**Kick-off: robotic welding cell for tubular nodes**

We equip yards that build offshore jackets. Their nodes, a thick chord with braces welded on, are still turned on roller beds and welded by hand. We need a robotic welding cell: a long-reach six-axis arm and a two-chuck positioner that work as one machine.

**The work**
- Nodes of up to 1.5 t. Chords are 300 to 550 mm across and 1.4 to 2.0 m long. The centre of mass lies up to 300 mm off the chord's axis.
- Turn the node endlessly about its chord, and tilt it by at least 25° each way to keep the weld pool level.

**The arm**
- It carries 20 kg at the tool flange on top of the torch. The flange is ISO 9409-1-40-4-M6.
- The wrist centre reaches at least 2.7 m from the first axis.
- The torch returns to a point within 0.3 mm.
- The torch is a bought two-wire type. Its two 500 A power sources (300 x 706 x 510 mm, 55 kg each) ride on the cell.

**The site**
- The floor is flat, with no pit. Keep 100 mm free under everything that moves.
- The bay is 5.5 m wide. The empty cell weighs no more than 10 t.
- A crane brings the nodes. Nothing fixed may stand in front of the node or over its axis.
- Spatter and grinding dust are everywhere.
- The drives run on 200 V three-phase and take about 4 kW. An emergency stop must also end arc and wire feed.

**Business**
- 200 cells a year, called off order by order.
- Cost to make: EUR 160,000 at most, without torch and power sources.

Processes and suppliers are open.

## Design

**What a 1.5 t node does to the machine**

The node weighs 15 kN. With its centre of mass 300 mm off the axis, it asks 15 kN x 0.3 m = 4.5 kN m of the chucks. It also hangs well in front of whatever holds it, so the tilt bearing sees a large overturning moment. The arm's case is different: 20 kg at full stretch, plus its own links.

**Where the arm stands**

A floor-mounted arm would have to stand in front of the node, where the crane works. An arm hung upside down would stand over the node's axis. Its wrist cannot fold nearer than 778 mm to the shoulder, so its foot would be about 3.9 m up, on beams that cross the crane's path.

So the arm is bolted to the front of a portal, its first axis level and 3,450 mm above the floor. A 450 mm riser and the 540 mm to the shoulder put the shoulder 990 mm in front of the mounting plate. The chuck line lies 820 mm beyond that.

The price is that the swivel now bears weight. Stretched out with 20 kg it holds an estimated 1,300 N m at 30°, which means about 1,300 / sin 30° = 2,600 N m at 90°. The reducer is rated for 1,960 N m, so the swivel is limited to ±30°.

**Tilting both chucks together**

Two separate heads on the floor would turn the node but could not tilt it. Both heads therefore run on one cradle, which tilts ±30° about a level axis that meets the chuck line. The node then loads the tilt drive only by its offsets. With one head fully out and the other in, that is 14.4 kN x 0.5 m + 15 kN x 0.25 m = 11 kN m when level, and at most √(11² + 4.5²) = 11.9 kN m on the way to 30°, against 20 kN m rated.

Cradle, heads and node tip the tilt ring with an estimated 84 kN m; it is ordered for 200 kN m. Self-locking worm slewing drives bring bearing, gear and holding in one bought unit. The cost limit favours them over bearings and gears of our own. Each chuck drive gives 5.7 kN m.

Each head travels 500 mm on two size 45 roller guides, moved by a self-locking Tr40x7 screw. At 30° of tilt one screw may have to hold its head and the whole node: (1,470 + 1,500) kg x 9.81 x sin 30° = 14.6 kN. It does that locked and standing still, within the feed's peak of 30 kN.

The chuck motors hang downward, which sets the portal's height. With a head fully out and 30° of tilt, the lowest motor socket is 1,770 - 828 cos 30° - 1,520 sin 30° = 293 mm above the floor.

**Plate boxes with milled seats**

Portal, cradle and heads are welded from steel plate, nearly all of it S355. Each column is a 280 x 760 mm box of 12 mm plate. An estimated 130 kN m, shared by two columns with a section modulus of 4.57 million mm³, gives 14 MPa, against 355 MPa at yield and 36 MPa for the poorest weld class of EN 1993-1-9. Strength is ample; the depth is there for stiffness.

At 200 cells built to order, laser and flame cutting need no tooling. Machining whole frames would eat the budget, so only the seats are milled, after welding: under the arm's riser, the slewing drives, rails, carriages, feed bearings and feed nuts. Most head plates are turned over to serve both sides. Only the saddle is handed.

**Six joints, six drives**

Axes 1 to 3 use cycloidal reducers with their own main bearings.

- Swivel: 139:1, limited by its reducer to 1,960 N m.
- Shoulder: 23.6 N m x 141 x 0.8 = 2,660 N m. Its links lie 145 mm nearer than they do to the swivel axis, so it needs less than the 2,600 N m above.
- Elbow: 11.5 x 111 x 0.8 = 1,020 N m. It needs (30 kg x 1.9 m + 20 kg x 1.2 m) x 9.81 = 800 N m, plus some 100 N m for its casing.

The wrist has strain wave gears, which are short; those of roll and bend are hollow for the leads.

- Bend: 40 N m rated. Payload and torch ask about 20 x 9.81 x 0.105 + 5 x 9.81 x 0.25 = 33 N m.
- Roll: 60 N m after seal drag, against the same 33 N m with the wrist bent square.
- Twist: 19.7 N m, against about 5 N m from the offset torch.

The bend motor sits 210 mm back in the forearm and drives through a toothed belt, which keeps the wrist slim.

**Cast links**

The arm's links are closed, curved shells with bored seats. Sand casting suits them at 200 a year; die-casting tools would not pay back. The base is grey iron. The turret is ductile iron, since its lugs take the blows of the stops. The castings beyond the shoulder are A356 aluminium, because iron links would weigh over 2.6 times as much on a shoulder that has little to spare. The lower arm's wall is 8 mm, the forearm's 6 mm.

**Keeping the tool point**

From the flange to the torch, every joint has a pilot or a round dowel for its place and a diamond pin for its angle. A changed torch still needs its tool point checked: pin holes 0.1 mm out over 67 mm move the tip, 375 mm away, by 0.6 mm.

**Leads inside, hoses outside**

Motor leads are thin and spatter would ruin them. They pass the swivel in a tube of 62 mm bore, run inside the lower arm, and reach the wrist through tubes of 25 and 14 mm bore. Two loops, at shoulder and elbow, hang between clamps and split entries.

The welding hoses wear, so they run outside. Two 28 mm packs lie in half eyes under a cap and come off with their plugs on. Welding current returns through a 500 A brush behind each faceplate, past the chuck's bearing.

The power sources stand on a shelf behind the portal. A supply box between them has a stop contactor for each, so the emergency stop also ends arc and wire feed.

**Building it and getting at it again**

1. Weld the portal, bolt on its head, then hang tilt drive and cradle. The cradle's 24 M20 screws go in from behind, through the wall's window.
2. Run the finished heads onto the rails from the outer ends.
3. Join base, swivel reducer and turret on the bench, then bolt them to the riser.
4. Add lower arm, elbow casing, forearm and wrist in turn.
5. Pull in the harness, close its entries and clamps, then dress the torch.

The shoulder's and flange's diamond pins are pressed in on the bench, so that no bearing takes the force. The encoder battery's board has a second socket, so a change of pack doesn't lose the zero.

**Check against the brief**

- 1.5 t node, 300 mm off axis: met by tilt, chuck and feed drives, as above. The jaws' grip and the load on the chucks' bearings are to be tested.
- Chord: met, 266 to 634 mm across and about 1.24 to 2.24 m long.
- Tilt and turning: met, ±30° and endless.
- 20 kg payload: met by estimate, with its centre at the flange face. The bend axis allows only some 30 mm more.
- Reach: met, 145 + 1,150 + √(1,800² + 200²) = 3,106 mm.
- 0.3 mm repeatability: to be tested.
- Floor clearance: met by the positioner, 293 mm under the motors at 30°. The leads hang lower, an estimated 190 mm up at the tilt's stops. Not yet by the arm: straight down with its torch it needs 3,106 + 510 = 3,616 mm, so its controller must keep it 100 mm off the floor.
- Bay: met, about 4.8 m wide.
- Mass: met by estimate, 8.25 t.
- Crane access: met for fixed parts; the lamp boom ends 310 mm behind the node's axis. The arm's parking pose is to be tested.
- Tool flange and 200 V supply: met. The 4 kW, the stop circuit and life among spatter are to be tested.
- Cost: not costed; parts and shop hours must be summed against the EUR 160,000 before release. Cut plate, local milling, shared head plates and bought slewing drives serve it.

Weak spots that stay open:

- ±30° of swivel lets a straight wrist cover only about 800 mm either side of the node's middle. The buyer must say how far out welds lie, so that bent-wrist poses can be worked out.
- At its hard stop the swivel holds an estimated 1,930 of 1,960 N m. If weighed parts bring it above that, the rear stop pins must move nearer the slider.
- The pins in the tilt ring, the elbow's reducer and the joints beyond the tool flange are pressed in through bought units, which may not like it. Their makers must state the force allowed, or the pins get a sliding fit.

One more is open: the arm's stops take drive torque and a slow overrun, not a crash at full speed, and past a broken swivel stop the wrist could swing 3.1 m to the side, while half the bay is only 2.75 m. So the arm's controller, which isn't in the model yet, must be ordered with safety-rated position and speed limits for swivel, shoulder and elbow, set to brake the arm before it meets a stop. They leave the swivel its full ±30° but slow it near the ends. Its drive peaks at 4,900 N m, so even at the hard stop's angle 4,900 - 1,930 = 2,970 N m are left for braking. Whether the limits stop all three axes in time is to be tested before release, at full speed with 20 kg.

design.py (build123d, millimetres) builds the pieces and their assembly, and ends with product, the parts list, where each made piece names the folder of its shop programs. Part 1 of 6:

FILE: design.py
"""Welding cell for tubular nodes: a long-reach six-axis arm, wall-mounted on a portal above a two-chuck positioner."""

import math
from bisect import bisect
from functools import cache
from itertools import accumulate
from typing import NamedTuple

from build123d import *


# ---------------------------------------------------------------- axes
AXIS_HEIGHT = 3450  # of the swivel axis above the floor; it keeps the chuck motors 270 and their leads 190 clear of the floor at the tilt's stops
RISER = 450
SHOULDER_HIGH, SHOULDER_AHEAD = 540, 145
LOWER_ARM, ELBOW_OFFSET, FOREARM, FLANGE = 1150, 200, 1800, 105
POSE = {"swivel": -6, "shoulder": -10, "elbow": 24, "roll": 58, "bend": 42, "twist": 0}
# On a wall the swivel bears the arm's weight, so it has the wall mounting's range and stop pins: stretched out with 20 kg it holds 1300 N m at 30 degrees, and 1930 at its stop
RANGE = {"swivel": (-30, 30), "shoulder": (-90, 135), "elbow": (-80, 206), "roll": (-190, 190), "bend": (-140, 140), "twist": (-360, 360)}

WORLD = Location()
BASE = Location(Plane((0, -RISER, AXIS_HEIGHT), x_dir=(0, 0, -1), z_dir=(0, -1, 0)))
TURRET = BASE * Rot(0, 0, POSE["swivel"])
LOWER = TURRET * Pos(SHOULDER_AHEAD, 0, SHOULDER_HIGH) * Rot(0, POSE["shoulder"], 0)
ELBOW = LOWER * Pos(0, 0, LOWER_ARM) * Rot(0, -POSE["elbow"], 0)
FORE = ELBOW * Pos(0, 0, ELBOW_OFFSET) * Rot(POSE["roll"], 0, 0)
WRIST = FORE * Pos(FOREARM, 0, 0) * Rot(0, POSE["bend"], 0)
TOOL = WRIST * Pos(FLANGE, 0, 0) * Rot(POSE["twist"], 0, 0)

# ---------------------------------------------------------------- shop standards
STEEL, MILD_STEEL, SHAFT_STEEL, GEAR_STEEL = "structural steel S355", "mild steel S235", "steel C45", "alloy steel 42CrMo4"
ALLOY, SHEET_ALLOY, CAST_ALLOY, GREY_IRON, DUCTILE_IRON = "aluminium 6061-T6", "aluminium 5052-H32", "aluminium A356", "cast iron", "ductile iron"
PITCH = {3: 0.5, 4: 0.7, 5: 0.8, 6: 1, 8: 1.25, 10: 1.5, 12: 1.75, 16: 2, 20: 2.5}
TAP_DRILL = {3: 2.5, 4: 3.3, 5: 4.2, 6: 5, 8: 6.8, 10: 8.5, 12: 10.2, 16: 14, 20: 17.5}
CLEAR = {3: 3.4, 4: 4.5, 5: 5.5, 6: 6.6, 8: 9, 10: 11, 12: 13.5, 16: 17.5, 20: 22}
CAP_HEAD = {3: 5.5, 4: 7, 5: 8.5, 6: 10, 8: 13, 10: 16, 12: 18, 16: 24, 20: 30}
SPOT_FACE = {3: 6.5, 4: 8, 5: 10, 6: 11, 8: 15, 10: 18, 12: 20, 16: 26, 20: 40}
WASHER = {12: (13, 24, 2.5), 16: (17, 30, 3), 20: (21, 37, 3)}  # bore, outside, thickness
FIT = 0.04  # play of a pilot in its seat, off the shaft
WIDE_FIT = 0.2  # the same, for a milled spigot
RUN = 0.1  # play between the parts of a bought unit
PRESS = 0.05  # of a turned tube in a bored seat
PIN_POSITION = 0.1  # the zone in which the axis of a jig-drilled pin hole lies
WELD_PLAY = 1.5  # between a cut window and the raw tube that is welded into it
SEAT = 3  # depth of a seat that is milled in a weldment
LEAD_IN = 0.8
STOCK = 3  # left on a casting's machined faces
DRAFT = 1.5
X, Y, Z = Vector(1, 0, 0), Vector(0, 1, 0), Vector(0, 0, 1)


def face_at(origin, normal):
    """A work plane with that outward normal; its own x is the piece's x, or y where the normal lies along x."""
    return Plane(origin, x_dir=Y if abs(normal.X) > 0.9 else X, z_dir=normal)


def polar(radius, angle):
    return radius * math.cos(math.radians(angle)), radius * math.sin(math.radians(angle))


def circle_of(count, diameter, start=0):
    return tuple(polar(diameter / 2, start + k * 360 / count) for k in range(count))


def grid(us, vs):
    return tuple((u, v) for u in us for v in vs)


def corners(u, v):
    return grid((-u, u), (-v, v))


def outline(points):
    """A flat face through (u, v) corners; a third number rounds that corner."""
    with BuildSketch() as sketch:
        Polygon(*(p[:2] for p in points), align=None)
        for u, v, radius in (p for p in points if len(p) == 3):
            fillet(sketch.vertices().sort_by_distance((u, v, 0))[0], radius)
    return sketch.face()


def turned(profile, plane=Plane.XY):
    """The solid that a (radius, height) profile sweeps about the plane's normal."""
    with BuildPart() as part:
        revolve(Plane.XZ * outline(profile), Axis.Z)
    return plane * part.solid()


def sleeve(outer, inner, z0, z1, plane=Plane.XY):
    return turned([(inner / 2, z0), (outer / 2, z0), (outer / 2, z1), (inner / 2, z1)], plane)


def prism(points, z0, z1, plane=Plane.XY, taper=0):
    """An outline drawn from z0 to z1 along the plane's normal."""
    with BuildPart() as part:
        extrude(plane.offset(z0) * outline(points), abs(z1 - z0), dir=plane.z_dir * math.copysign(1, z1 - z0), taper=taper)
    return part.solid()


def oblong(u0, u1, v0, v1, radius=0):
    return [(u, v, radius) if radius else (u, v) for u, v in ((u0, v0), (u1, v0), (u1, v1), (u0, v1))]


def block(x0, x1, y0, y1, z0, z1, radius=0):
    return prism(oblong(x0, x1, y0, y1, radius), z0, z1)


def drafted(points, below, above, plane, edge=0):
    """A pattern's pad: the outline lies in the parting plane and draws in to both sides; edge rounds both far rims."""
    with BuildPart() as part:
        for height in (-below, above):
            half = prism(points, 0, height, plane, DRAFT)
            rim = half.faces().sort_by(Axis(plane.origin, plane.z_dir * height))[-1].edges()
            add(half.fillet(min(edge, 0.8 * abs(height)), rim) if edge else half)
    return part.solid()


# ---------------------------------------------------------------- machined features, which the programs read too
class Holes(NamedTuple):
    """Holes that go in from a face. kind: drill, ream or tap (d is the thread, depth its length); seat: a spot face or counterbore above the face, across and high; deep: how far from the face the drill goes for a thread."""
    face: Plane
    at: list
    d: float
    depth: float
    kind: str = "drill"
    through: bool = True
    seat: tuple = ()
    deep: float = 0
    point: float = 140

    @property
    def drill(self):
        return TAP_DRILL[self.d] if self.kind == "tap" else self.d

    @property
    def drilled(self):
        return self.deep or self.depth + (0 if self.through else 3 * PITCH[self.d] if self.kind == "tap" else 1 if self.kind == "ream" else 0)

    def solids(self):
        r, core = self.d / 2, self.drill / 2
        top = [(0, self.seat[1]), (self.seat[0] / 2, self.seat[1]), (self.seat[0] / 2, 0)] if self.seat else [(0, 0)]
        run_out = [(core, -self.depth), (core, -self.drilled)] if self.kind == "tap" else [(r, -self.drilled)] * (self.kind == "ream")
        end = [(0, -self.depth)] if self.through else [*run_out, (0, -self.drilled - core / math.tan(math.radians(self.point / 2)))]
        hole = turned([*top, (r, 0), (r, -self.depth), *end])
        return [self.face.location * Pos(u, v) * hole for u, v in self.at]

    def threads(self):
        ends = [[list(self.face.from_local_coords((u, v, z))) for z in (0, -self.depth)] for u, v in self.at]
        return [{"male": False, "d": self.d, "pitch": PITCH[self.d], "from": a, "to": b} for a, b in ends]


def tapped(face, at, size, depth, through=False):
    return Holes(face, at, size, depth, "tap", through)


def clearance(face, at, size, depth, sunk=0, washer=False):
    return Holes(face, at, CLEAR[size], depth, seat=(WASHER[size][1] + 1 if washer else SPOT_FACE[size], sunk) if sunk else ())


def reamed(face, at, d, depth, through=False):
    return Holes(face, at, d, depth, "ream", through, point=118 if d >= 12 else 140)


def zero_mark(at, way, d=6):
    """One stands on each side of a joint; a gauge with two pins enters both only at the joint's zero."""
    return reamed(face_at(at, way), [(0, 0)], d, d + 2)


class Round(NamedTuple):
    """A round recess whose floor is the face. spigot: a boss left standing in it; lead: the height of the lead-in on the bore, or on the spigot; fit: it locates a part."""
    face: Plane
    d: float
    height: float
    spigot: float = 0
    lead: float = 0
    fit: bool = False

    def solids(self):
        r, s, h, c = self.d / 2, self.spigot / 2, self.height, LEAD_IN
        wall = [(r, self.lead - c), (r + c, self.lead), (r + c, h)] if self.lead and not s else [(r, h)]
        boss = [(s - c, h), (s - c, self.lead), (s, self.lead - c)] if self.lead and s else [(s, h)]
        return [turned(list(dict.fromkeys([(s, 0), (r, 0), *wall, *boss])), self.face)]


def lead_in(face, d):
    """The chamfer at the mouth of a bore that is cut from its other end."""
    return Round(face.offset(-LEAD_IN), d, LEAD_IN, lead=LEAD_IN)


class Flat(NamedTuple):
    """A milled level whose floor is the face: a pocket, or with open=True a face that the cutter runs right across."""
    face: Plane
    points: list
    height: float
    open: bool = False

    def solids(self):
        return [prism(self.points, 0, self.height, self.face)]


def machine(features):
    """Cuts the features from the part that is being built."""
    for feature in features:
        add(feature.solids(), mode=Mode.SUBTRACT)


def finished(blank, cuts):
    with BuildPart() as part:
        add(blank)
        machine(cuts.values())
    return part.part


# ---------------------------------------------------------------- sculpted bodies
def section(x, y0, y1, z0, z1, n, mid, slope):
    """The outline across X at x: y0 to y1 wide at height mid, z0 to z1 high. n: 2 an ellipse, 6 nearly square. Both halves lean in from mid by slope, the draft."""
    y, half, edges = (y0 + y1) / 2, (y1 - y0) / 2, []
    for high in (z1 - mid, z0 - mid):
        lean = min(slope * abs(high), 0.6 * half)
        turns = [k * math.pi / 400 for k in range(401)]
        rise = [abs(math.sin(t)) ** (2 / n) if 0 < k < 400 else 0 for k, t in enumerate(turns)]
        fine = [Vector(x, y + (half - lean * r) * math.copysign(abs(math.cos(t)) ** (2 / n), math.cos(t)), mid + high * r) for t, r in zip(turns, rise)]
        run = [0, *accumulate((b - a).length for a, b in zip(fine, fine[1:]))]
        spots = [(bisect(run, s := run[-1] * k / 12) - 1, s) for k in range(1, 12)]
        points = [fine[0], *(fine[i] + (fine[i + 1] - fine[i]) * ((s - run[i]) / (run[i + 1] - run[i])) for i, s in spots), fine[-1]]
        ways = [Vector(0, -lean, way * high).normalized() * (run[-1] / 12) for way in (1, -1)]
        edges.append(Edge.make_spline(points, ways, parameters=list(range(13)), scale=False))
    return Wire(edges)


def dome(row, depth):
    """Rows that close an end over that depth."""
    x, y0, y1, z0, z1, n, mid = row
    y = (y0 + y1) / 2
    return [(x + depth * (1 - math.sqrt(1 - f * f)), y + (y0 - y) * f, y + (y1 - y) * f, mid + (z0 - mid) * f, mid + (z1 - mid) * f, n, mid)
            for f in (0.12, 0.2, 0.3, 0.4, 0.5, 0.6, 0.7, 0.8, 0.87, 0.93, 0.97, 0.99, 1)]


def even(rows):
    """Rows at even steps, on curves that pass through the given ones and never overshoot them."""
    steps = [math.hypot(b[0] - a[0], max(abs(v - u) for u, v in zip(a[1:5], b[1:5]))) for a, b in zip(rows, rows[1:])]
    rates = [[(v - u) / h for u, v in zip(a, b)] for a, b, h in zip(rows, rows[1:], steps)]
    slopes = [rates[0], *([2 * p * q / (p + q) if p * q > 0 else 0 for p, q in zip(a, b)] for a, b in zip(rates, rates[1:])), rates[-1]]
    out, count = [], min(max(round(sum(steps) / 20), 14), 40)
    for i in range(count):
        s, k = i * sum(steps) / (count - 1), 0
        while k < len(steps) - 1 and s > steps[k]:
            s, k = s - steps[k], k + 1
        t, h = s / steps[k], steps[k]
        out.append([(1 + 2 * t) * (1 - t) ** 2 * a + t * (1 - t) ** 2 * h * p + t * t * (3 - 2 * t) * b + t * t * (t - 1) * h * q
                    for a, b, p, q in zip(rows[k], rows[k + 1], slopes[k], slopes[k + 1])])
    return out


def body(rows, at=Plane.XY, mid=0, start=0, end=0):
    """A smooth solid along X through rows (x, y0, y1, z0, z1, n), drafted from the parting at height mid. start, end: the depth of a dome that closes that end."""
    rows = [(*row, mid) for row in rows]
    rows = even((dome(rows[0], start) if start else rows[:1]) + rows[1:-1] + (dome(rows[-1], -end)[::-1] if end else rows[-1:]))
    near = [(rows[max(k - 1, 0)], rows[min(k + 1, len(rows) - 1)]) for k in range(len(rows))]
    steep = [min(math.hypot(1, max(abs(b[1] - a[1]), abs(b[2] - a[2])) / (b[0] - a[0])), 4) for a, b in near]
    return Solid.make_loft([at * section(*row, math.tan(math.radians(DRAFT)) * s) for row, s in zip(rows, steep)])


def inside(rows, wall):
    return [(x, y0 + wall, y1 - wall, z0 + wall, z1 - wall, n) for x, y0, y1, z0, z1, n in rows]


def joined(*solids, less=()):
    with BuildPart() as part:
        for solid in solids:
            add(solid)
        for solid in less:
            add(solid, mode=Mode.SUBTRACT)
    return part.part


# ---------------------------------------------------------------- drive units, to their makers' sizes
class Servo(NamedTuple):
    """An AC servo with brake and absolute encoder. Its face is at z = 0, its shaft points to +z and its sockets to +x."""
    name: str
    size: float
    length: float
    flange: float
    pilot: float
    pilot_high: float
    screw: int
    screw_circle: float
    shaft: float
    shaft_long: float
    key: float
    torque: tuple  # rated and peak, N m
    grams: float

    @property
    def screws(self):
        return circle_of(4, self.screw_circle, 45)


BIG_MOTOR = Servo("AC servo motor 200 V 3.7 kW 28 A, to 4500 rpm, with 24 V brake and absolute encoder", 180, 220, 18, 114.3, 3, 12, 200, 35, 58, 10, (23.6, 59), 21500)
ELBOW_MOTOR = Servo("AC servo motor 200 V 1.8 kW 16.7 A, to 4500 rpm, with 24 V brake and absolute encoder", 130, 190, 12, 110, 6, 8, 145, 24, 58, 8, (11.5, 28.7), 11000)
WRIST_MOTOR = Servo("AC servo motor 200 V 200 W 1.6 A, to 6000 rpm, with 24 V brake and absolute encoder", 60, 110, 6, 50, 3, 5, 70, 14, 30, 5, (0.637, 1.91), 1400)
ROLL_SERVO = WRIST_MOTOR._replace(name="AC servo motor 200 V 400 W 2.5 A, to 6000 rpm, with 24 V brake and absolute encoder", length=137, torque=(1.27, 3.82), grams=1800)
TWIST_MOTOR = Servo("AC servo motor 200 V 150 W 1.5 A, to 6000 rpm, with 24 V brake and absolute encoder", 40, 128, 5, 30, 2.5, 4, 46, 8, 25, 3, (0.477, 1.43), 800)


class Cycloid(NamedTuple):
    """A two-stage cycloidal reducer with its own angular contact bearings. The carrier's face is at z = 0, the input toward +z."""
    name: str
    ratio: float
    carrier: float
    length: float
    hollow: float
    case: float
    case_z: tuple
    flange: float
    flange_z: tuple
    case_screws: tuple  # size, count, circle
    carrier_screws: tuple
    grams: float
    dowel: tuple = ()  # diameter and length, between two of the carrier's screws


SWIVEL_GEAR = Cycloid("cycloidal reducer RV-200C, hollow, 34.86:1", 34.86, 260, 96, 96, 290, (12, 86), 347, (30, 55), (12, 12, 320), (16, 9, 194), 55600)
SHOULDER_GEAR = Cycloid("cycloidal reducer RV-320E, 141:1", 141, 245, 125, 56, 284, (10, 98), 325, (33, 63), (12, 16, 304), (16, 12, 190), 44300, (16, 40))
ELBOW_GEAR = Cycloid("cycloidal reducer RV-110E, 111:1", 111, 182, 92, 42, 204, (8, 72), 244, (24, 44), (10, 12, 226), (12, 9, 140), 17400, (12, 30))


class Wave(NamedTuple):
    """A strain wave gear with its crossed roller bearing. The case's rear face is at z = 0, the output toward +z."""
    name: str
    ratio: float
    case: float
    case_long: float
    output: float
    length: float
    shaft: float
    shaft_back: float
    hollow: float
    case_screws: tuple  # size, places
    output_screws: tuple
    grams: float


ROLL_GEAR = Wave("hollow strain wave reducer size 32, 50:1, with crossed roller bearing and an output for 8 M6 on 78", 50, 142, 26, 110, 48, 45, 33, 36, (5, circle_of(12, 132)[1:]), (6, circle_of(8, 78)), 4500)
BEND_GEAR = Wave("strain wave reducer SHG-20-50-2UH, hollow", 50, 90, 17, 70, 32, 30, 21, 21, (3, circle_of(12, 84, 15)),
                 (3, tuple(p for p in circle_of(16, 62, 11.25) if abs(p[1]) < 20)), 1380)  # the output's screws that lie under the wrist's lid
TWIST_GEAR = Wave("strain wave reducer size 20, 50:1, with crossed roller bearing and an output for 8 M4 on 60", 50, 93, 31, 70, 36, 22, -1, 8, (5, circle_of(8, 82, 22.5)), (4, circle_of(8, 60, 22.5)), 980)
TWIST_PILOT, TWIST_PILOT_LONG = 72, 15  # behind that gear's flange


def bolt_circle(screws):
    _, count, diameter = screws
    return circle_of(count, diameter, 180 / count)


def carrier_dowel(g, face):
    d, long = g.dowel
    return reamed(face, [(g.carrier_screws[2] / 2, 0)], d, long / 2 + 0.5)


# ---------------------------------------------------------------- base
FOOT, FOOT_THICK, FOOT_WAIST = 228, 35, 208
FOOT_SIDE = 218
FOOT_BOLTS = corners(200, 160) + corners(120, 192.5)
FOOT_DOWELS = [(160, 178), (-160, -178)]
FOOT_OUTLINE = [(sx * u, sy * v, r) for sx, sy, way in ((1, 1, 1), (-1, 1, -1), (-1, -1, 1), (1, -1, -1))
                for u, v, r in [(FOOT_WAIST, 95, 20), (FOOT, 125, 20), (FOOT, FOOT_SIDE, 30)][::way]]
BASE_R, BASE_WALL, BASE_RIM, DECK_TOP, DECK_UNDER = 194, 11, 229, 215, 184
SWIVEL_Z = 210  # the reducer's carrier stands here
BOX_BACK, BOX_HALF, BOX_TOP = -380, 125, 175  # the connector box
GUARD, GUARD_BORE, GUARD_COLLAR, GUARD_COLLAR_THICK = 70, 62, 110, 5
BOX_FACE = face_at((BOX_BACK, 0, 90), -X)
BOX_SCREWS = grid((-106, 0, 106), (-68, 68))
DECK_DRAINS, FOOT_JACKS = circle_of(8, 300, 22.5), [(160, -178), (-160, 178)]  # they also take the fixture's screws
BASE_EARTH = face_at((-330, 70, BOX_TOP - 2), Z)
# A pin in the turret pushes a slider on the connector box to the end of its guide. The front pin is the floor mounting's; the two rear ones
# are the wall mounting's, which meet the slider at 37.5 degrees, clear of the swivel's range, and stop at 48.5
STOP_RADIUS, SWIVEL_PIN, SWIVEL_PIN_LONG, SWIVEL_PIN_OUT, SLIDER_TRAVEL, WALL_PIN_ANGLE = 238, 25, 70, 30, 47, 45
WALL_PINS = [polar(STOP_RADIUS, 180 + way * WALL_PIN_ANGLE) for way in (1, -1)]
SWIVEL_PINS = [(STOP_RADIUS, 0), *WALL_PINS]
GUIDE_Z, GUIDE_SIZE, GUIDE_GRIP, GUIDE_SCREWS = 188, (76, 220, 22), 9, corners(22, 95)
GUIDE_FACE = face_at((-STOP_RADIUS, 0, GUIDE_Z), Z)
BASE_DRILLED = {
    "deck drains": Holes(face_at((0, 0, DECK_TOP + STOCK), Z), DECK_DRAINS, 9, DECK_TOP + STOCK - DECK_UNDER + 1),
    "dowel holes": Holes(face_at((0, 0, FOOT_THICK + 2), Z), FOOT_DOWELS, 10, FOOT_THICK + 2 + STOCK, "ream"),
    "jacking holes": tapped(face_at((0, 0, FOOT_THICK + 2), Z), FOOT_JACKS, 12, FOOT_THICK + 2 + STOCK, True),
    "box screws": tapped(BOX_FACE, BOX_SCREWS, 6, 12),
    "zero mark": zero_mark((0, BASE_R - 3, 200), Y),
}
BASE_CUTS = {
    "sole": Flat(face_at((0, 0, 0), -Z), oblong(BOX_BACK - 15, FOOT + 5, -FOOT - 5, FOOT + 5), 12, True),
    "carrier screws": clearance(face_at((0, 0, DECK_UNDER + 2), -Z), bolt_circle(SWIVEL_GEAR.carrier_screws), 16, DECK_TOP - DECK_UNDER + 2, 4),
    "rim": Round(face_at((0, 0, BASE_RIM), Z), 2 * BASE_R + 6, 12),
    "deck": Round(face_at((0, 0, DECK_TOP), Z), SWIVEL_GEAR.flange + 7, BASE_RIM - DECK_TOP),
    "reducer seat": Round(face_at((0, 0, SWIVEL_Z), Z), SWIVEL_GEAR.carrier, DECK_TOP - SWIVEL_Z, lead=DECK_TOP - SWIVEL_Z, fit=True),
    "guard seat": Round(face_at((0, 0, SWIVEL_Z - GUARD_COLLAR_THICK), Z), GUARD_COLLAR, GUARD_COLLAR_THICK, lead=GUARD_COLLAR_THICK),
    "foot bolts": clearance(face_at((0, 0, FOOT_THICK), Z), FOOT_BOLTS, 20, FOOT_THICK, 14),
    "earth pad": Round(BASE_EARTH, 32, 6),
    "earth screw": tapped(BASE_EARTH, [(0, 0)], 6, BASE_WALL - 1, True),
    "guide seat": Flat(GUIDE_FACE, oblong(-54, 41, -125, 125, 10), 6),
    "guide screws": tapped(GUIDE_FACE, GUIDE_SCREWS, 12, GUIDE_Z - BOX_TOP + BASE_WALL, True),
}


def rounded_top(solid, radius):
    return solid.fillet(radius, solid.faces().sort_by(Axis.Z)[-1].edges())


@cache
def base_skin():
    top, sole, deck = BASE_RIM + STOCK, FOOT_THICK + 2, SWIVEL_GEAR.flange / 2
    return joined(rounded_top(prism(FOOT_OUTLINE, -STOCK, sole, taper=DRAFT), 5),
                  turned([(0, 20), (BASE_R + 10, 20), (BASE_R + 9.5, sole), (BASE_R, sole + 0.1, 7), (BASE_R - 4, top, 4), (deck + 1, top), (deck, DECK_TOP + STOCK, 3), (0, DECK_TOP + STOCK)]),
                  prism(oblong(-STOP_RADIUS - 42, -150, -113, 113, 10), BOX_TOP - 8, GUIDE_Z + STOCK, taper=DRAFT),
                  rounded_top(prism(oblong(BOX_BACK - 30, -100, -BOX_HALF - 4, BOX_HALF + 4, 12), -STOCK, BOX_TOP, taper=DRAFT), 10), less=[block(BOX_BACK - 50, BOX_BACK, -150, 150, -10, 200)])


@cache
def base_core():
    """It forms the inside, the connector box's window and the flat face round it."""
    r, lid = BASE_R - BASE_WALL, prism(oblong(BOX_BACK - 45, BOX_BACK + 20, -BOX_HALF - 15, BOX_HALF + 15), -STOCK, BOX_TOP + 12, taper=DRAFT)
    return joined(turned([(0, -40), (r, -40), (r + 1, -STOCK), (r - 5, DECK_UNDER, 14), (GUARD_BORE / 2 + 2, DECK_UNDER), (GUARD_BORE / 2, DECK_TOP + 35), (0, DECK_TOP + 35)]),
                  rounded_top(prism(oblong(BOX_BACK + 20, -100, -BOX_HALF + 8, BOX_HALF - 8, 8), 10, BOX_TOP - BASE_WALL, taper=DRAFT), 6),
                  prism(oblong(-106, 106, -54, 54, 14), -25, 10, BOX_FACE), lid & block(BOX_BACK - 50, BOX_BACK, -150, 150, -10, 200))


@cache
def make_base():
    return finished(joined(base_skin(), less=[base_core()]), {**BASE_DRILLED, **BASE_CUTS})


# ---------------------------------------------------------------- turret
SKIRT_Z, DRUM_R, DRUM_TOP = 232, 200, 372
SWIVEL_MODULE, SWIVEL_PINION_TEETH, CENTRE_GEAR_TEETH = 2, 32, 128
SWIVEL_MOTOR_AT = polar(SWIVEL_MODULE * (SWIVEL_PINION_TEETH + CENTRE_GEAR_TEETH) / 2, 136)
SWIVEL_MOTOR_Z, CHAMBER_TOP, CHAMBER = 380, 346, 268
CASE_SEAT_Z = SWIVEL_Z + SWIVEL_GEAR.flange_z[1]
CENTRE_BEARING, CENTRE_BEARING_Z = (80, 100, 10), 348  # 6816
GUARD_SEAL, GUARD_SEAL_Z = (GUARD, 90, 7), 359
SHOULDER_R, SHOULDER_RIM, SHOULDER_Y, SHOULDER_MOTOR_Y, SHOULDER_WALL_Y = 185, -98, -105, 46, 24
SHOULDER_SEAT_Y = SHOULDER_Y + SHOULDER_GEAR.flange_z[1]
WEB_ROWS = [(286, 60, 170, -92, 104, 2.4), (320, 54, 204, -94, 122, 2.6), (360, 52, 240, -90, 106, 3), (400, 54, 268, -84, 62, 3.5), (450, 64, 284, -76, 30, 3.5)]
UPRIGHT = Plane((0, 0, 0), x_dir=Z, z_dir=Y)  # rows run up z, lie across x and part at y = 0
SIDEWAYS = Plane((0, 0, 0), x_dir=X, z_dir=-Y)  # outlines in x and z
PLUG = 10
SWIVEL_PORTS, SHOULDER_PORTS = [(-18, -118), (52, -112), (26, 116)], [(0, -110), (0, 110)]
# The shoulder's buffers stand square to the arm's edge, some five degrees past the range: x, z, lean, and the root and depth of the lug
SHOULDER_BUFFERS, BUFFER_Y, BUFFER_D, BUFFER_HIGH, BUFFER_STUD = [(-62, 377, 0, 55, 97), (171, 294, 40, 0, 46)], -138, 50, 25, 16
BUFFER_FACES = [Plane((x, BUFFER_Y, z), x_dir=X.rotate(Axis.Y, lean), z_dir=Z.rotate(Axis.X, DRAFT).rotate(Axis.Y, lean)) for x, z, lean, *_ in SHOULDER_BUFFERS]
PIN_LUG_Z, REAR_LUG_Z, REAR_LUG_HALF = (242, 298), (240, 306), 31
REAR_LUG_X, REAR_LUG_Y = WALL_PINS[0][0], abs(WALL_PINS[0][1]) + REAR_LUG_HALF
HARNESS, HARNESS_CLAMP_SCREWS = 18, [(-20, 0), (20, 0)]  # the arm harness and its clamps, size 4 of DIN 3015-1
TURRET_CLAMP_FACE = Plane((REAR_LUG_X, -REAR_LUG_Y, sum(REAR_LUG_Z) / 2), x_dir=Z, z_dir=-Y)
DRESS_LUG_Z, DRESS_SCREWS = (240, 276), [(28, -214), (68, -210)]
DRESS_FACE = face_at((0, 0, DRESS_LUG_Z[1]), Z.rotate(Axis.X, DRAFT))
TURRET_BOX_SCREWS = grid((-222, -186), (-48, 14))


def shoulder_face(y, way):
    return face_at((SHOULDER_AHEAD, y, SHOULDER_HIGH), Y * way)


def swivel_motor_face(z):
    return face_at((*SWIVEL_MOTOR_AT, z), Z)


SHOULDER_WALL = SHOULDER_MOTOR_Y - SHOULDER_WALL_Y + 1
TURRET_BACK_CUTS = {
    "shoulder motor pad": Round(shoulder_face(SHOULDER_MOTOR_Y, 1), 262, 20),
    "shoulder motor seat": lead_in(shoulder_face(SHOULDER_MOTOR_Y, 1), BIG_MOTOR.pilot),
}
TURRET_PORTS = {"grease ports": tapped(face_at((0, 0, DRUM_TOP + 1), Z), SWIVEL_PORTS, PLUG, DRUM_TOP + 1 - CHAMBER_TOP, True),
                "fixture holes": Holes(shoulder_face(60, 1), [bolt_circle(SHOULDER_GEAR.case_screws)[k] for k in (0, 2, 5, 7, 10, 13)], 8.5, 64 - SHOULDER_SEAT_Y)}  # in line with case screws
TURRET_CUTS = {
    "skirt": Round(face_at((0, 0, SKIRT_Z), -Z), 2 * DRUM_R + 8, 10),
    "case flange": Round(face_at((0, 0, CASE_SEAT_Z), -Z), SWIVEL_GEAR.flange + 7, CASE_SEAT_Z - SKIRT_Z),
    "case seat": Round(face_at((0, 0, CASE_SEAT_Z + 34), -Z), SWIVEL_GEAR.case, 34, lead=34, fit=True),
    "centre bearing seat": Round(face_at((0, 0, CENTRE_BEARING_Z + CENTRE_BEARING[2]), -Z), CENTRE_BEARING[1], 12, lead=12, fit=True),
    "seal seat": Round(face_at((0, 0, GUARD_SEAL_Z + GUARD_SEAL[2]), -Z), GUARD_SEAL[1], GUARD_SEAL[2] + 1, fit=True),
    "case screws": tapped(face_at((0, 0, CASE_SEAT_Z), -Z), bolt_circle(SWIVEL_GEAR.case_screws), 12, 23),
    "motor pad": Flat(swivel_motor_face(SWIVEL_MOTOR_Z), [(-132, -180, 10), (0, -180, 10), (0, -132), (132, 0, 10), (132, 132, 10), (-132, 132, 10)], 14),
    "motor seat": Round(swivel_motor_face(SWIVEL_MOTOR_Z - 6), BIG_MOTOR.pilot, 6, lead=6, fit=True),
    "pinion pocket": Round(swivel_motor_face(314), 76, SWIVEL_MOTOR_Z - 320),
    "box screws": tapped(face_at((0, 0, SWIVEL_MOTOR_Z), Z), TURRET_BOX_SCREWS, 6, 12),
}
TURRET_FRONT_CUTS = {
    "shoulder flange": Round(shoulder_face(SHOULDER_SEAT_Y, -1), SHOULDER_GEAR.flange + 7, SHOULDER_SEAT_Y - SHOULDER_RIM + 1),
    "shoulder seat": Round(shoulder_face(SHOULDER_SEAT_Y + 38, -1), SHOULDER_GEAR.case, 38, lead=38, fit=True),
    "motor pilot": Round(shoulder_face(SHOULDER_MOTOR_Y + STOCK + 1, -1), BIG_MOTOR.pilot, SHOULDER_WALL + STOCK + 1, fit=True),
}
TURRET_DRILLED = {
    "shoulder motor screws": tapped(shoulder_face(SHOULDER_MOTOR_Y, 1), BIG_MOTOR.screws, 12, SHOULDER_WALL, True),
    "shoulder grease ports": tapped(shoulder_face(SHOULDER_MOTOR_Y, 1), SHOULDER_PORTS, PLUG, SHOULDER_WALL, True),
    "swivel motor screws": tapped(swivel_motor_face(SWIVEL_MOTOR_Z), circle_of(4, BIG_MOTOR.screw_circle), 12, 20),
    "shoulder case screws": tapped(shoulder_face(SHOULDER_SEAT_Y, -1), bolt_circle(SHOULDER_GEAR.case_screws), 12, 23),
    "bracket screws": tapped(DRESS_FACE, DRESS_SCREWS, 8, 13),
    **{f"buffer stud {k}": tapped(face, [(0, 0)], 10, BUFFER_STUD + 3) for k, face in enumerate(BUFFER_FACES, 1)},
    "stop pins": reamed(face_at((0, 0, PIN_LUG_Z[0]), -Z), SWIVEL_PINS, SWIVEL_PIN, SWIVEL_PIN_LONG - SWIVEL_PIN_OUT),
    "clamp screws": tapped(TURRET_CLAMP_FACE, HARNESS_CLAMP_SCREWS, 6, 11),
    "swivel zero mark": zero_mark((0, DRUM_R, 250), Y),
    "shoulder zero mark": zero_mark((SHOULDER_AHEAD - SHOULDER_R + 2, -85, SHOULDER_HIGH), -X),
}


def reducer_room(gear, rim, seat, wall, back, motor, plane):
    """The stepped room for a reducer and its motor's pilot, as cast: with draft and stock."""
    flange, case, pilot = gear.flange / 2 + 1, gear.case / 2 - STOCK, motor.pilot / 2 - STOCK - 1
    return turned([(0, rim - 25), (flange - 1, rim - 25), (flange, rim - STOCK), (flange - 1.5, seat - STOCK, 3), (case, seat - STOCK), (case - 2, wall, 10), (pilot, wall), (pilot - 1, back + 20), (0, back + 20)], plane)


@cache
def turret_skin():
    mx, my = SWIVEL_MOTOR_AT
    rim, back, axis = SHOULDER_RIM, SHOULDER_MOTOR_Y + STOCK, shoulder_face(0, 1)
    roof = prism([(-210, SKIRT_Z - 1.8), (0, SKIRT_Z - 5.8), (210, SKIRT_Z - 1.8), (210, 400), (-210, 400)], -210, 210, Plane.YZ)
    drum = turned([(0, SKIRT_Z - 12), (DRUM_R, SKIRT_Z - 12), (DRUM_R, 304, 40), (150, DRUM_TOP - 3, 24), (0, DRUM_TOP + 1)]) & roof
    pad = drafted(oblong(mx - 120, mx + 120, SWIVEL_MOTOR_Z - 36, SWIVEL_MOTOR_Z + 8, 12), my + 118, 64, SIDEWAYS, 5)
    pinion_case = drafted(oblong(mx - 54, mx + 54, 296, SWIVEL_MOTOR_Z - 10, 20), my + 54, 10, SIDEWAYS, 8)
    recesses = [prism([(156, 318, 8), (262, 318, 8), (262, 380, 8), (200, 358, 60), (156, 352, 8)], way * 13, way * 150, SIDEWAYS, -DRAFT) for way in (-1, 1)]
    lugs = [prism(oblong(-35, 35, -deep, (-BUFFER_Y - root) * math.tan(math.radians(DRAFT)), 6), root, BUFFER_D / 2 + 4 - BUFFER_Y, Plane((x, 0, z), x_dir=X.rotate(Axis.Y, lean), z_dir=-Y), DRAFT)
            for x, z, lean, root, deep in SHOULDER_BUFFERS]
    lugs += [drafted(oblong(6, 90, *DRESS_LUG_Z, 6), 8, 232, SIDEWAYS), drafted(oblong(180, STOP_RADIUS + 29, *PIN_LUG_Z, 8), 30, 30, SIDEWAYS, 5),
             drafted(oblong(REAR_LUG_X - REAR_LUG_HALF, REAR_LUG_X + REAR_LUG_HALF, *REAR_LUG_Z, 8), REAR_LUG_Y, REAR_LUG_Y, SIDEWAYS)]
    barrel = turned([(0, rim), (SHOULDER_R - 3, rim), (SHOULDER_R, 0), (SHOULDER_R - 8, 26, 20), (128, back, 12), (0, back)], axis)
    return joined(joined(drum, body(WEB_ROWS, UPRIGHT), less=recesses), pad, pinion_case, barrel, *lugs)


@cache
def turret_cores():
    flange, case = SWIVEL_GEAR.flange / 2, SWIVEL_GEAR.case / 2 - STOCK
    swivel = turned([(0, SKIRT_Z - 80), (flange, SKIRT_Z - 46), (flange, CASE_SEAT_Z - STOCK, 3), (case, CASE_SEAT_Z - STOCK), (case, CASE_SEAT_Z + 31), (CHAMBER / 2 + 1, CASE_SEAT_Z + 31),
                     (CHAMBER / 2, CHAMBER_TOP, 6), (GUARD / 2 + 3, CHAMBER_TOP), (GUARD / 2 + 3, DRUM_TOP + 24), (0, DRUM_TOP + 32)])
    sump = rounded_top(block(68, 126, -30, 42, CHAMBER_TOP - 10, DRUM_TOP + 2, 14), 8)
    pinion = sleeve(70, 0, 317 - SWIVEL_MOTOR_Z, -8, swivel_motor_face(SWIVEL_MOTOR_Z))
    return joined(swivel, sump, pinion), reducer_room(SHOULDER_GEAR, SHOULDER_RIM, SHOULDER_SEAT_Y, SHOULDER_WALL_Y, SHOULDER_MOTOR_Y, BIG_MOTOR, shoulder_face(0, 1))


@cache
def make_turret():
    return finished(joined(turret_skin(), less=turret_cores()), {**TURRET_BACK_CUTS, **TURRET_PORTS, **TURRET_CUTS, **TURRET_FRONT_CUTS, **TURRET_DRILLED})


# ---------------------------------------------------------------- lower arm
ARM_PARTING, ARM_WALL = 135, 8  # heights in these rows are measured outward, along -y
ARM_ROWS = [(0, -140, 140, 108, 236, 4), (150, -128, 128, 106, 244, 4), (300, -104, 104, 108, 246, 4), (500, -88, 88, 118, 244, 4),
            (750, -80, 80, 126, 242, 4), (930, -82, 82, 123, 238, 4), (1000, -86, 86, 119, 224, 4), (1060, -92, 92, 116, 176, 4), (1130, -96, 96, 116, 146, 4)]
ARM_ROOM_ROWS = [(60, -104, 104, 137, 228, 3.2), (170, -110, 110, 122, 234, 3.2), *((*row[:5], 3.3) for row in inside(ARM_ROWS[2:6], ARM_WALL)), (1000, -74, 74, 128, 210, 3.2), (1024, -68, 68, 128, 190, 3)]
ARM_PLANE = Plane((0, 0, 0), x_dir=Z, z_dir=-Y)
HUB_R, HUB_OUT, HUB_WINDOW, HUB_FLOOR = 155, -250, 226, -135
TOP_R, TOP_OUT, ELBOW_Y = 118, -148, -110
HUB_SCREWS = circle_of(6, 248)
ARM_WINDOW, ARM_WINDOW_Z, ENTRY_Y, ENTRY, ENTRY_SCREWS = 70, 950, -242, 89, corners(36, 36)  # the harness leaves here, through a split frame
CLAMP_Z, CLAMP_HALF = (330, 820), 42


def arm_face(y, z, way):
    return face_at((0, y, z), Y * way)


CLAMP_Y, CLAMP_SCREWS = HUB_OUT - STOCK, grid((-CLAMP_HALF, CLAMP_HALF), CLAMP_Z)
ENTRY_FACE = arm_face(ENTRY_Y, ARM_WINDOW_Z, -1)
ARM_DRAINS = Holes(arm_face(-106, 0, 1), [(u, -v) for u, v in CLAMP_SCREWS], 5, 45)  # in line with the clamps' holes
LOWER_ARM_DRILLED = {"drains": ARM_DRAINS, "clamp screws": tapped(arm_face(CLAMP_Y, 0, -1), CLAMP_SCREWS, 6, 53, True),
                     "shoulder zero mark": zero_mark((-HUB_R, -120, 0), -X), "elbow zero mark": zero_mark((-TOP_R, -125, LOWER_ARM), -X)}
LOWER_ARM_CUTS = {
    "hub face": Round(arm_face(SHOULDER_Y + 5, 0, 1), 2 * HUB_R + 8, 12),
    "hub seat": Round(arm_face(SHOULDER_Y, 0, 1), SHOULDER_GEAR.carrier, 5, lead=5, fit=True),
    "top face": Round(arm_face(ELBOW_Y + 5, LOWER_ARM, 1), 2 * TOP_R + 8, 12),
    "top seat": Round(arm_face(ELBOW_Y, LOWER_ARM, 1), ELBOW_GEAR.carrier, 5, lead=5, fit=True),
    "cover face": Round(arm_face(HUB_OUT, 0, -1), 2 * HUB_R, 12),
    "hub screws": clearance(arm_face(HUB_FLOOR + 2, 0, -1), bolt_circle(SHOULDER_GEAR.carrier_screws), 16, SHOULDER_Y - HUB_FLOOR - 2, 4, washer=True),
    "cover screws": tapped(arm_face(HUB_OUT, 0, -1), HUB_SCREWS, 6, 12),
    "top screws": clearance(arm_face(TOP_OUT + 10, LOWER_ARM, -1), bolt_circle(ELBOW_GEAR.carrier_screws), 12, ELBOW_Y - TOP_OUT - 10, 38, washer=True),
    "entry face": Flat(ENTRY_FACE, oblong(-60, 60, -60, 60), 8, True),
    "entry screws": tapped(ENTRY_FACE, ENTRY_SCREWS, 4, 10),
    "hub dowel": carrier_dowel(SHOULDER_GEAR, arm_face(SHOULDER_Y, 0, 1)),
    "top dowel": carrier_dowel(ELBOW_GEAR, arm_face(ELBOW_Y, LOWER_ARM, 1)),
}


@cache
def lower_arm_skin():
    inner, outer, parting = SHOULDER_Y + 5 + STOCK, HUB_OUT - STOCK, -ARM_PARTING
    hub = turned([(0, inner), (HUB_R - 1, inner, 3), (HUB_R, parting), (HUB_R - 4, outer, 14), (0, outer)], arm_face(0, 0, 1))
    top = turned([(0, ELBOW_Y + 5 + STOCK), (TOP_R - 1, ELBOW_Y + 5 + STOCK, 3), (TOP_R, parting), (TOP_R - 1, TOP_OUT, 9), (0, TOP_OUT)], arm_face(0, LOWER_ARM, 1))
    pads = [prism(oblong(-CLAMP_HALF - 14, CLAMP_HALF + 14, z - 17, z + 17, 13), -HUB_OUT - 22, -outer, SIDEWAYS, 3) for z in CLAMP_Z]
    half = ENTRY / 2 + 4
    entry = prism(oblong(-half, half, ARM_WINDOW_Z - half, ARM_WINDOW_Z + half, 10), -ENTRY_Y - 26, STOCK - ENTRY_Y, SIDEWAYS, 3)
    return joined(body(ARM_ROWS, ARM_PLANE, ARM_PARTING), hub, top, entry, *pads)


@cache
def lower_arm_core():
    r = HUB_WINDOW / 2
    hub = turned([(0, HUB_FLOOR), (HUB_R - 12, HUB_FLOOR, 10), (HUB_R - 14, HUB_OUT + 17, 10), (r, HUB_OUT + 17), (r - 2, HUB_OUT - 40), (0, HUB_OUT - 40)], arm_face(0, 0, 1))
    window = turned([(0, -200), (ARM_WINDOW / 2 + 2, -200), (ARM_WINDOW / 2 - 1, HUB_OUT - 40), (0, HUB_OUT - 40)], arm_face(0, ARM_WINDOW_Z, 1))
    return joined(body(ARM_ROOM_ROWS, ARM_PLANE, 170), hub, window)


@cache
def make_lower_arm():
    return finished(joined(lower_arm_skin(), less=[lower_arm_core()]), {**LOWER_ARM_DRILLED, **LOWER_ARM_CUTS})


# ---------------------------------------------------------------- elbow casing
ELBOW_R, ELBOW_RIM, ELBOW_MOTOR_Y, ELBOW_WALL_Y = 135, -102, 2, -14
ELBOW_SEAT_Y = ELBOW_Y + ELBOW_GEAR.flange_z[1]
CASING_BACK, CASING_FRONT, CASING_WALL, CASING_PAD_Z = -140, 500, 7, 322
NOSE_R, NOSE_PILOT, REAR_WINDOW = 118, 184, 120
CASING_ROWS = [(-128, 109, 291, -91, 91, 2.1), (-60, 98, 302, -97, 97, 2.6), (80, 90, 308, -100, 100, 2.9), (260, 92, 308, -101, 101, 2.7), (400, 94, 306, -104, 104, 2.2), (485, 91, 309, -108, 108, 2)]
CASING_ROOM_ROWS = [(-112, 116, 284, -84, 84, 2.1), *inside(CASING_ROWS[1:5], CASING_WALL), (466, 105, 295, -95, 95, 2)]
CASING_WEB = [(-108, 30, 30), (40, -110, 30), (150, -30, 60), (330, 130, 14), (-108, 130, 14)]
NOSE_SCREWS, REAR_SCREWS = circle_of(8, 212, 22.5), circle_of(4, 146, 45)
PAD_X, PAD_Y = (330, 440), (-24, 24)


def elbow_face(y, way, at=(0, 0)):
    return face_at((at[0], y, at[1]), Y * way)


def roll_face(x, way=1, z=ELBOW_OFFSET):
    return face_at((x, 0, z), X * way)


ELBOW_WALL = ELBOW_MOTOR_Y - ELBOW_WALL_Y + 1
ELBOW_PORTS, ELBOW_STOP, STOP_SPIGOT, STOP_SEAT, STOP_LUG_R = circle_of(2, 160), (205, 105), 36, 45, 32
CASING_DRILLED = {
    "grease ports": tapped(elbow_face(ELBOW_MOTOR_Y + STOCK, 1), ELBOW_PORTS, PLUG, ELBOW_WALL + STOCK, True),
    "fixture holes": Holes(elbow_face(ELBOW_MOTOR_Y + STOCK, 1), circle_of(4, ELBOW_GEAR.case_screws[2], 45), 6.6, ELBOW_MOTOR_Y - ELBOW_SEAT_Y + 2 * STOCK),  # in line with case screws
    "back screws": tapped(roll_face(CASING_BACK, -1), REAR_SCREWS, 8, 16, True),
    "zero mark": zero_mark((-ELBOW_R, -55, 0), -X),
}

CASING_CUTS = {
    "rim": Round(elbow_face(ELBOW_RIM, -1), 2 * ELBOW_R + 4, 10),
    "flange": Round(elbow_face(ELBOW_SEAT_Y, -1), ELBOW_GEAR.flange + 6, ELBOW_SEAT_Y - ELBOW_RIM),
    "seat": Round(elbow_face(ELBOW_SEAT_Y + 31, -1), ELBOW_GEAR.case, 31, lead=31, fit=True),
    "motor pilot": Round(elbow_face(ELBOW_MOTOR_Y + STOCK + 1, -1), ELBOW_MOTOR.pilot, ELBOW_WALL + STOCK + 1, fit=True),
    "case screws": tapped(elbow_face(ELBOW_SEAT_Y, -1), bolt_circle(ELBOW_GEAR.case_screws), 10, 23),
    "stop face": Round(elbow_face(ELBOW_RIM, -1, ELBOW_STOP), 2 * STOP_LUG_R + 4, 10),
    "stop seat": Round(elbow_face(ELBOW_RIM + STOP_SEAT, -1, ELBOW_STOP), STOP_SPIGOT, STOP_SEAT, lead=STOP_SEAT, fit=True),
    "stop screw": tapped(elbow_face(ELBOW_RIM + STOP_SEAT, -1), [ELBOW_STOP], 12, 26),
    "motor pad": Flat(elbow_face(ELBOW_MOTOR_Y, 1), oblong(-68, 68, -68, 68, 8), 12),
    "motor seat": lead_in(elbow_face(ELBOW_MOTOR_Y, 1), ELBOW_MOTOR.pilot),
    "motor screws": tapped(elbow_face(ELBOW_MOTOR_Y, 1), ELBOW_MOTOR.screws, 8, ELBOW_WALL, True),
    "front": Round(roll_face(CASING_FRONT), 2 * NOSE_R + 6, 12),
    "nose seat": Round(roll_face(CASING_FRONT - 38), NOSE_PILOT, 38, lead=38, fit=True),
    "nose screws": tapped(roll_face(CASING_FRONT), NOSE_SCREWS, 8, 17),
    "pad": Flat(face_at((0, 0, CASING_PAD_Z), Z), oblong(PAD_X[0] - 22, PAD_X[1] + 22, -50, 50), 12, True),
    "pad screws": tapped(face_at((0, 0, CASING_PAD_Z), Z), grid(PAD_X, PAD_Y), 8, 14),
}


def stop_lug():
    return turned([(0, ELBOW_RIM - STOCK), (STOP_LUG_R, ELBOW_RIM - STOCK), (STOP_LUG_R + 3, -16, 10), (0, -16)], elbow_face(0, 1, ELBOW_STOP))


@cache
def elbow_casing_skin():
    rim, back, axis = ELBOW_RIM - STOCK, ELBOW_MOTOR_Y + STOCK, elbow_face(0, 1)
    barrel = turned([(0, rim), (ELBOW_R - 2, rim), (ELBOW_R + 1, 0), (ELBOW_R - 3, back), (0, back)], axis)
    collar = turned([(0, 468), (NOSE_R - 14, 468), (NOSE_R, 474, 5), (NOSE_R, CASING_FRONT + STOCK), (0, CASING_FRONT + STOCK + 3)], roll_face(0))
    tail = turned([(0, CASING_BACK), (92, CASING_BACK), (98, -118, 3), (60, -100), (0, -100)], roll_face(0))
    pad = drafted(oblong(PAD_X[0] - 16, PAD_X[1] + 16, 280, CASING_PAD_Z + STOCK + 1, 6), 40, 40, SIDEWAYS, 4)
    room = reducer_room(ELBOW_GEAR, ELBOW_RIM, ELBOW_SEAT_Y, ELBOW_WALL_Y, back, ELBOW_MOTOR, axis)
    return joined(body(CASING_ROWS, SIDEWAYS), barrel, drafted(CASING_WEB, 3, 34, SIDEWAYS, 9), collar, tail, pad, stop_lug(), less=[room])


@cache
def elbow_casing_core():
    front = turned([(0, 440), (NOSE_PILOT / 2 - STOCK, 440), (NOSE_PILOT / 2 - STOCK, CASING_FRONT + 60), (0, CASING_FRONT + 63)], roll_face(0))
    rear = turned([(0, CASING_BACK - 43), (96, CASING_BACK - 40), (96, CASING_BACK), (REAR_WINDOW / 2, CASING_BACK), (REAR_WINDOW / 2, -124), (82, -124), (82, -96), (0, -96)], roll_face(0))
    barrel = turned([(0, -120), (ELBOW_R - 1, -120), (ELBOW_R - 1, 0), (ELBOW_R - 20, 12), (0, 12)], elbow_face(0, 1))
    return joined(body(CASING_ROOM_ROWS, SIDEWAYS), front, rear, less=[barrel, stop_lug(), block(PAD_X[0] - 14, PAD_X[1] + 14, -38, 38, 298, 330)])


@cache
def make_elbow_casing():
    return finished(joined(elbow_casing_skin(), less=[elbow_casing_core()]), {**CASING_DRILLED, **CASING_CUTS})


# ---------------------------------------------------------------- forearm
ROOT_X, ROOT_FLANGE, ROOT_THICK, ROOT_PILOT, ROOT_BORE, FORE_WALL = 660, 166, 18, 92, 72, 6
ROOT_SCREWS = circle_of(8, 146, 22.5)
BELT_PITCH, MOTOR_PULLEY_TEETH, BEND_PULLEY_TEETH, BELT_CENTRES = 5, 20, 36, 210  # HTD 560-5M
BEND_MOTOR_X, BEND_MOTOR_Y = FOREARM - BELT_CENTRES, -58
PRONG_IN, PRONG_OUT, PRONG_R, BEND_SEAT_Y = -50, -72, 54, -66
PRONG_BACK = BEND_MOTOR_X - 90
FORE_ROWS = [(672, -62, 62, -62, 62, 2), (850, -60, 60, -60, 60, 2), (1100, -53, 53, -53, 53, 2), (1340, -46, 46, -46, 46, 2), (1430, -52, 50, -47, 47, 2.4),
             (1510, -66, 60, -49, 49, 3.4), (1570, -68, 63, -49, 49, 4.4), (1625, -68, 63, -48, 48, 4.4), (1672, -66, 60, -46, 46, 4)]
FORE_ROOM_ROWS = [(690, -54, 54, -54, 54, 2), *inside(FORE_ROWS[1:5], FORE_WALL), (1510, -52, 53, -42, 42, 3.4), (1560, -48, 57, -42, 42, 4.6), (1636, -48, 56, -40, 40, 4.6)]
PRONG_OUTLINE = [(PRONG_BACK, -PRONG_R + 2, 34), (FOREARM + PRONG_R, -PRONG_R, PRONG_R - 1), (FOREARM + PRONG_R, PRONG_R, PRONG_R - 1), (PRONG_BACK, PRONG_R - 2, 34)]
BELT_COVER_SCREWS = grid((PRONG_BACK + 28, 1665, 1755), (-45, 45)) + ((FOREARM + 48, 0),)
BEND_PLATE_SCREWS, BELT_GUARD_SCREWS = corners(43, 28), [(FOREARM - 115, 0), (FOREARM - 55, 0)]
FORE_PAD_X, FORE_PAD_R = 1200, 53  # the sprue's seat, milled flat


def fore_face(y, way, x=0):
    return face_at((x, y, 0), Y * way)


FOREARM_CUTS = {
    "sprue seat": Round(face_at((FORE_PAD_X, 0, -FORE_PAD_R), -Z), 40, 40),
    "spigot end": Round(roll_face(ROOT_X - 5, -1, 0), ROOT_FLANGE + 6, 12),
    "spigot": Round(roll_face(ROOT_X, -1, 0), ROOT_FLANGE + 6, 5, ROOT_PILOT - WIDE_FIT, 5, True),
    "root screws": clearance(roll_face(ROOT_X, -1, 0), ROOT_SCREWS, 8, ROOT_THICK + 2),
    "cover face": Flat(fore_face(PRONG_OUT, -1), oblong(PRONG_BACK - 30, FOREARM + 60, -60, 60), 12, True),
    "plate pocket": Flat(fore_face(BEND_MOTOR_Y, -1, BEND_MOTOR_X), oblong(-54, 54, -38, 38, 7), BEND_MOTOR_Y - PRONG_OUT),
    "motor window": Flat(fore_face(-38, -1, BEND_MOTOR_X), oblong(-44, 51, -21, 21, 7), 20),
    "input hole": Round(fore_face(BEND_SEAT_Y + 1, -1, FOREARM), 46, BEND_SEAT_Y + 1 - PRONG_OUT),
    "plate screws": tapped(fore_face(BEND_MOTOR_Y, -1, BEND_MOTOR_X), BEND_PLATE_SCREWS, 4, 20, True),
    "case screws": clearance(fore_face(PRONG_OUT, -1, FOREARM), BEND_GEAR.case_screws[1], BEND_GEAR.case_screws[0], BEND_SEAT_Y - PRONG_OUT),
    "guard screws": tapped(fore_face(PRONG_OUT, -1), BELT_GUARD_SCREWS, 3, 10),
    "cover screws": tapped(fore_face(PRONG_OUT, -1), BELT_COVER_SCREWS, 4, 8),
    "inner face": Round(fore_face(PRONG_IN, 1, FOREARM), 226, 10),
    "seat": Round(fore_face(BEND_SEAT_Y, 1, FOREARM), BEND_GEAR.case, PRONG_IN - BEND_SEAT_Y, lead=PRONG_IN - BEND_SEAT_Y, fit=True),
}
FOREARM_MARKS = {"roll zero mark": zero_mark((ROOT_X + ROOT_THICK / 2, 0, ROOT_FLANGE / 2), Z), "bend zero mark": zero_mark((FOREARM, -60, PRONG_R), Z, 3)}


@cache
def forearm_skin():
    r, back = ROOT_FLANGE / 2, ROOT_X + ROOT_THICK
    flange = turned([(0, ROOT_X - 8), (r, ROOT_X - 8), (r, back, 2), (64, back, 2), (58, back + 30), (0, back + 30)], roll_face(0, 1, 0))
    slab = prism([(PRONG_OUT - STOCK - 1, 0), (PRONG_OUT - STOCK + 1, 70), (PRONG_IN + STOCK - 1, 70), (PRONG_IN + STOCK + 1, 0), (PRONG_IN + STOCK - 1, -70), (PRONG_OUT - STOCK + 1, -70)],
                 PRONG_BACK - 5, FOREARM + 60, Plane.YZ)
    pad = turned([(0, 40), (17, 40), (15, FORE_PAD_R + STOCK), (0, FORE_PAD_R + STOCK)], face_at((FORE_PAD_X, 0, 0), -Z))
    return joined(body(FORE_ROWS, end=36), flange, pad, prism(PRONG_OUTLINE, 40, 80, SIDEWAYS) & slab)


@cache
def forearm_core():
    root = turned([(0, ROOT_X - 72), (ROOT_BORE / 2, ROOT_X - 70), (ROOT_BORE / 2, ROOT_X + 12), (50, ROOT_X + 40), (0, ROOT_X + 40)], roll_face(0, 1, 0))
    window = drafted(oblong(BEND_MOTOR_X - 34, BEND_MOTOR_X + 34, -115, -20, 6), 33, 33, Plane.XY)
    return joined(body(FORE_ROOM_ROWS), root, window)


@cache
def make_forearm():
    return finished(joined(forearm_skin(), less=[forearm_core()]), {**FOREARM_CUTS, **FOREARM_MARKS})


# ---------------------------------------------------------------- wrist housing
TWIST_X = 57  # the rear face of its reducer
WRIST_FRONT, WRIST_R, WRIST_FLOOR, WRIST_TOP = TWIST_X + TWIST_PILOT_LONG, 47.5, -27, 50
BEND_OUT_Y = BEND_SEAT_Y + BEND_GEAR.length
LID_X, LID_HALF, LID_HIGH = (-58, 68), 32, 12
LID_SCREWS, BEND_GUARD_SEAT = grid((-48, 4, 56), (-26, 26)), 17
WRIST_ROWS = [(-97, -33, 33, -30, 34, 3.2), (-66, -34, 34, -31, 34, 3.4), (-20, -35, 35, -34, 34, 3.2), (20, -40, 40, -39, 38, 2.4), (52, -46, 46, -46, 46, 2)]


WRIST_CUTS = {
    "front": Round(roll_face(WRIST_FRONT, 1, 0), 2 * WRIST_R + 6, 10),
    "twist seat": Round(roll_face(38, 1, 0), TWIST_PILOT, WRIST_FRONT - 38, lead=WRIST_FRONT - 38, fit=True),
    "twist screws": tapped(roll_face(WRIST_FRONT, 1, 0), TWIST_GEAR.case_screws[1], 5, 11),
    "boss": Round(fore_face(BEND_OUT_Y - 4, -1), 82, 14),
    "bend seat": Round(fore_face(BEND_OUT_Y, -1), BEND_GEAR.output, 4, lead=4, fit=True),
    "guard seat": Round(fore_face(WRIST_FLOOR + 1, -1), BEND_GUARD_SEAT, WRIST_FLOOR + 1 - BEND_OUT_Y, fit=True),
    "lid face": Flat(fore_face(WRIST_TOP, 1), oblong(LID_X[0] - 8, LID_X[1] + 8, -40, 40), 12, True),
    "screw floor": Flat(fore_face(WRIST_FLOOR - 1, 1), oblong(-36, 36, -21.5, 21.5, 8), 3),
    "bend screws": clearance(fore_face(BEND_OUT_Y, -1), BEND_GEAR.output_screws[1], BEND_GEAR.output_screws[0], WRIST_FLOOR - 1 - BEND_OUT_Y),
    "lid screws": tapped(fore_face(WRIST_TOP, 1), LID_SCREWS, 4, 8),
}
WRIST_MARKS = {"bend zero mark": zero_mark((0, -22, 40.5), Z, 3), "twist zero mark": zero_mark((WRIST_FRONT - 8, 0, WRIST_R), Z, 3)}
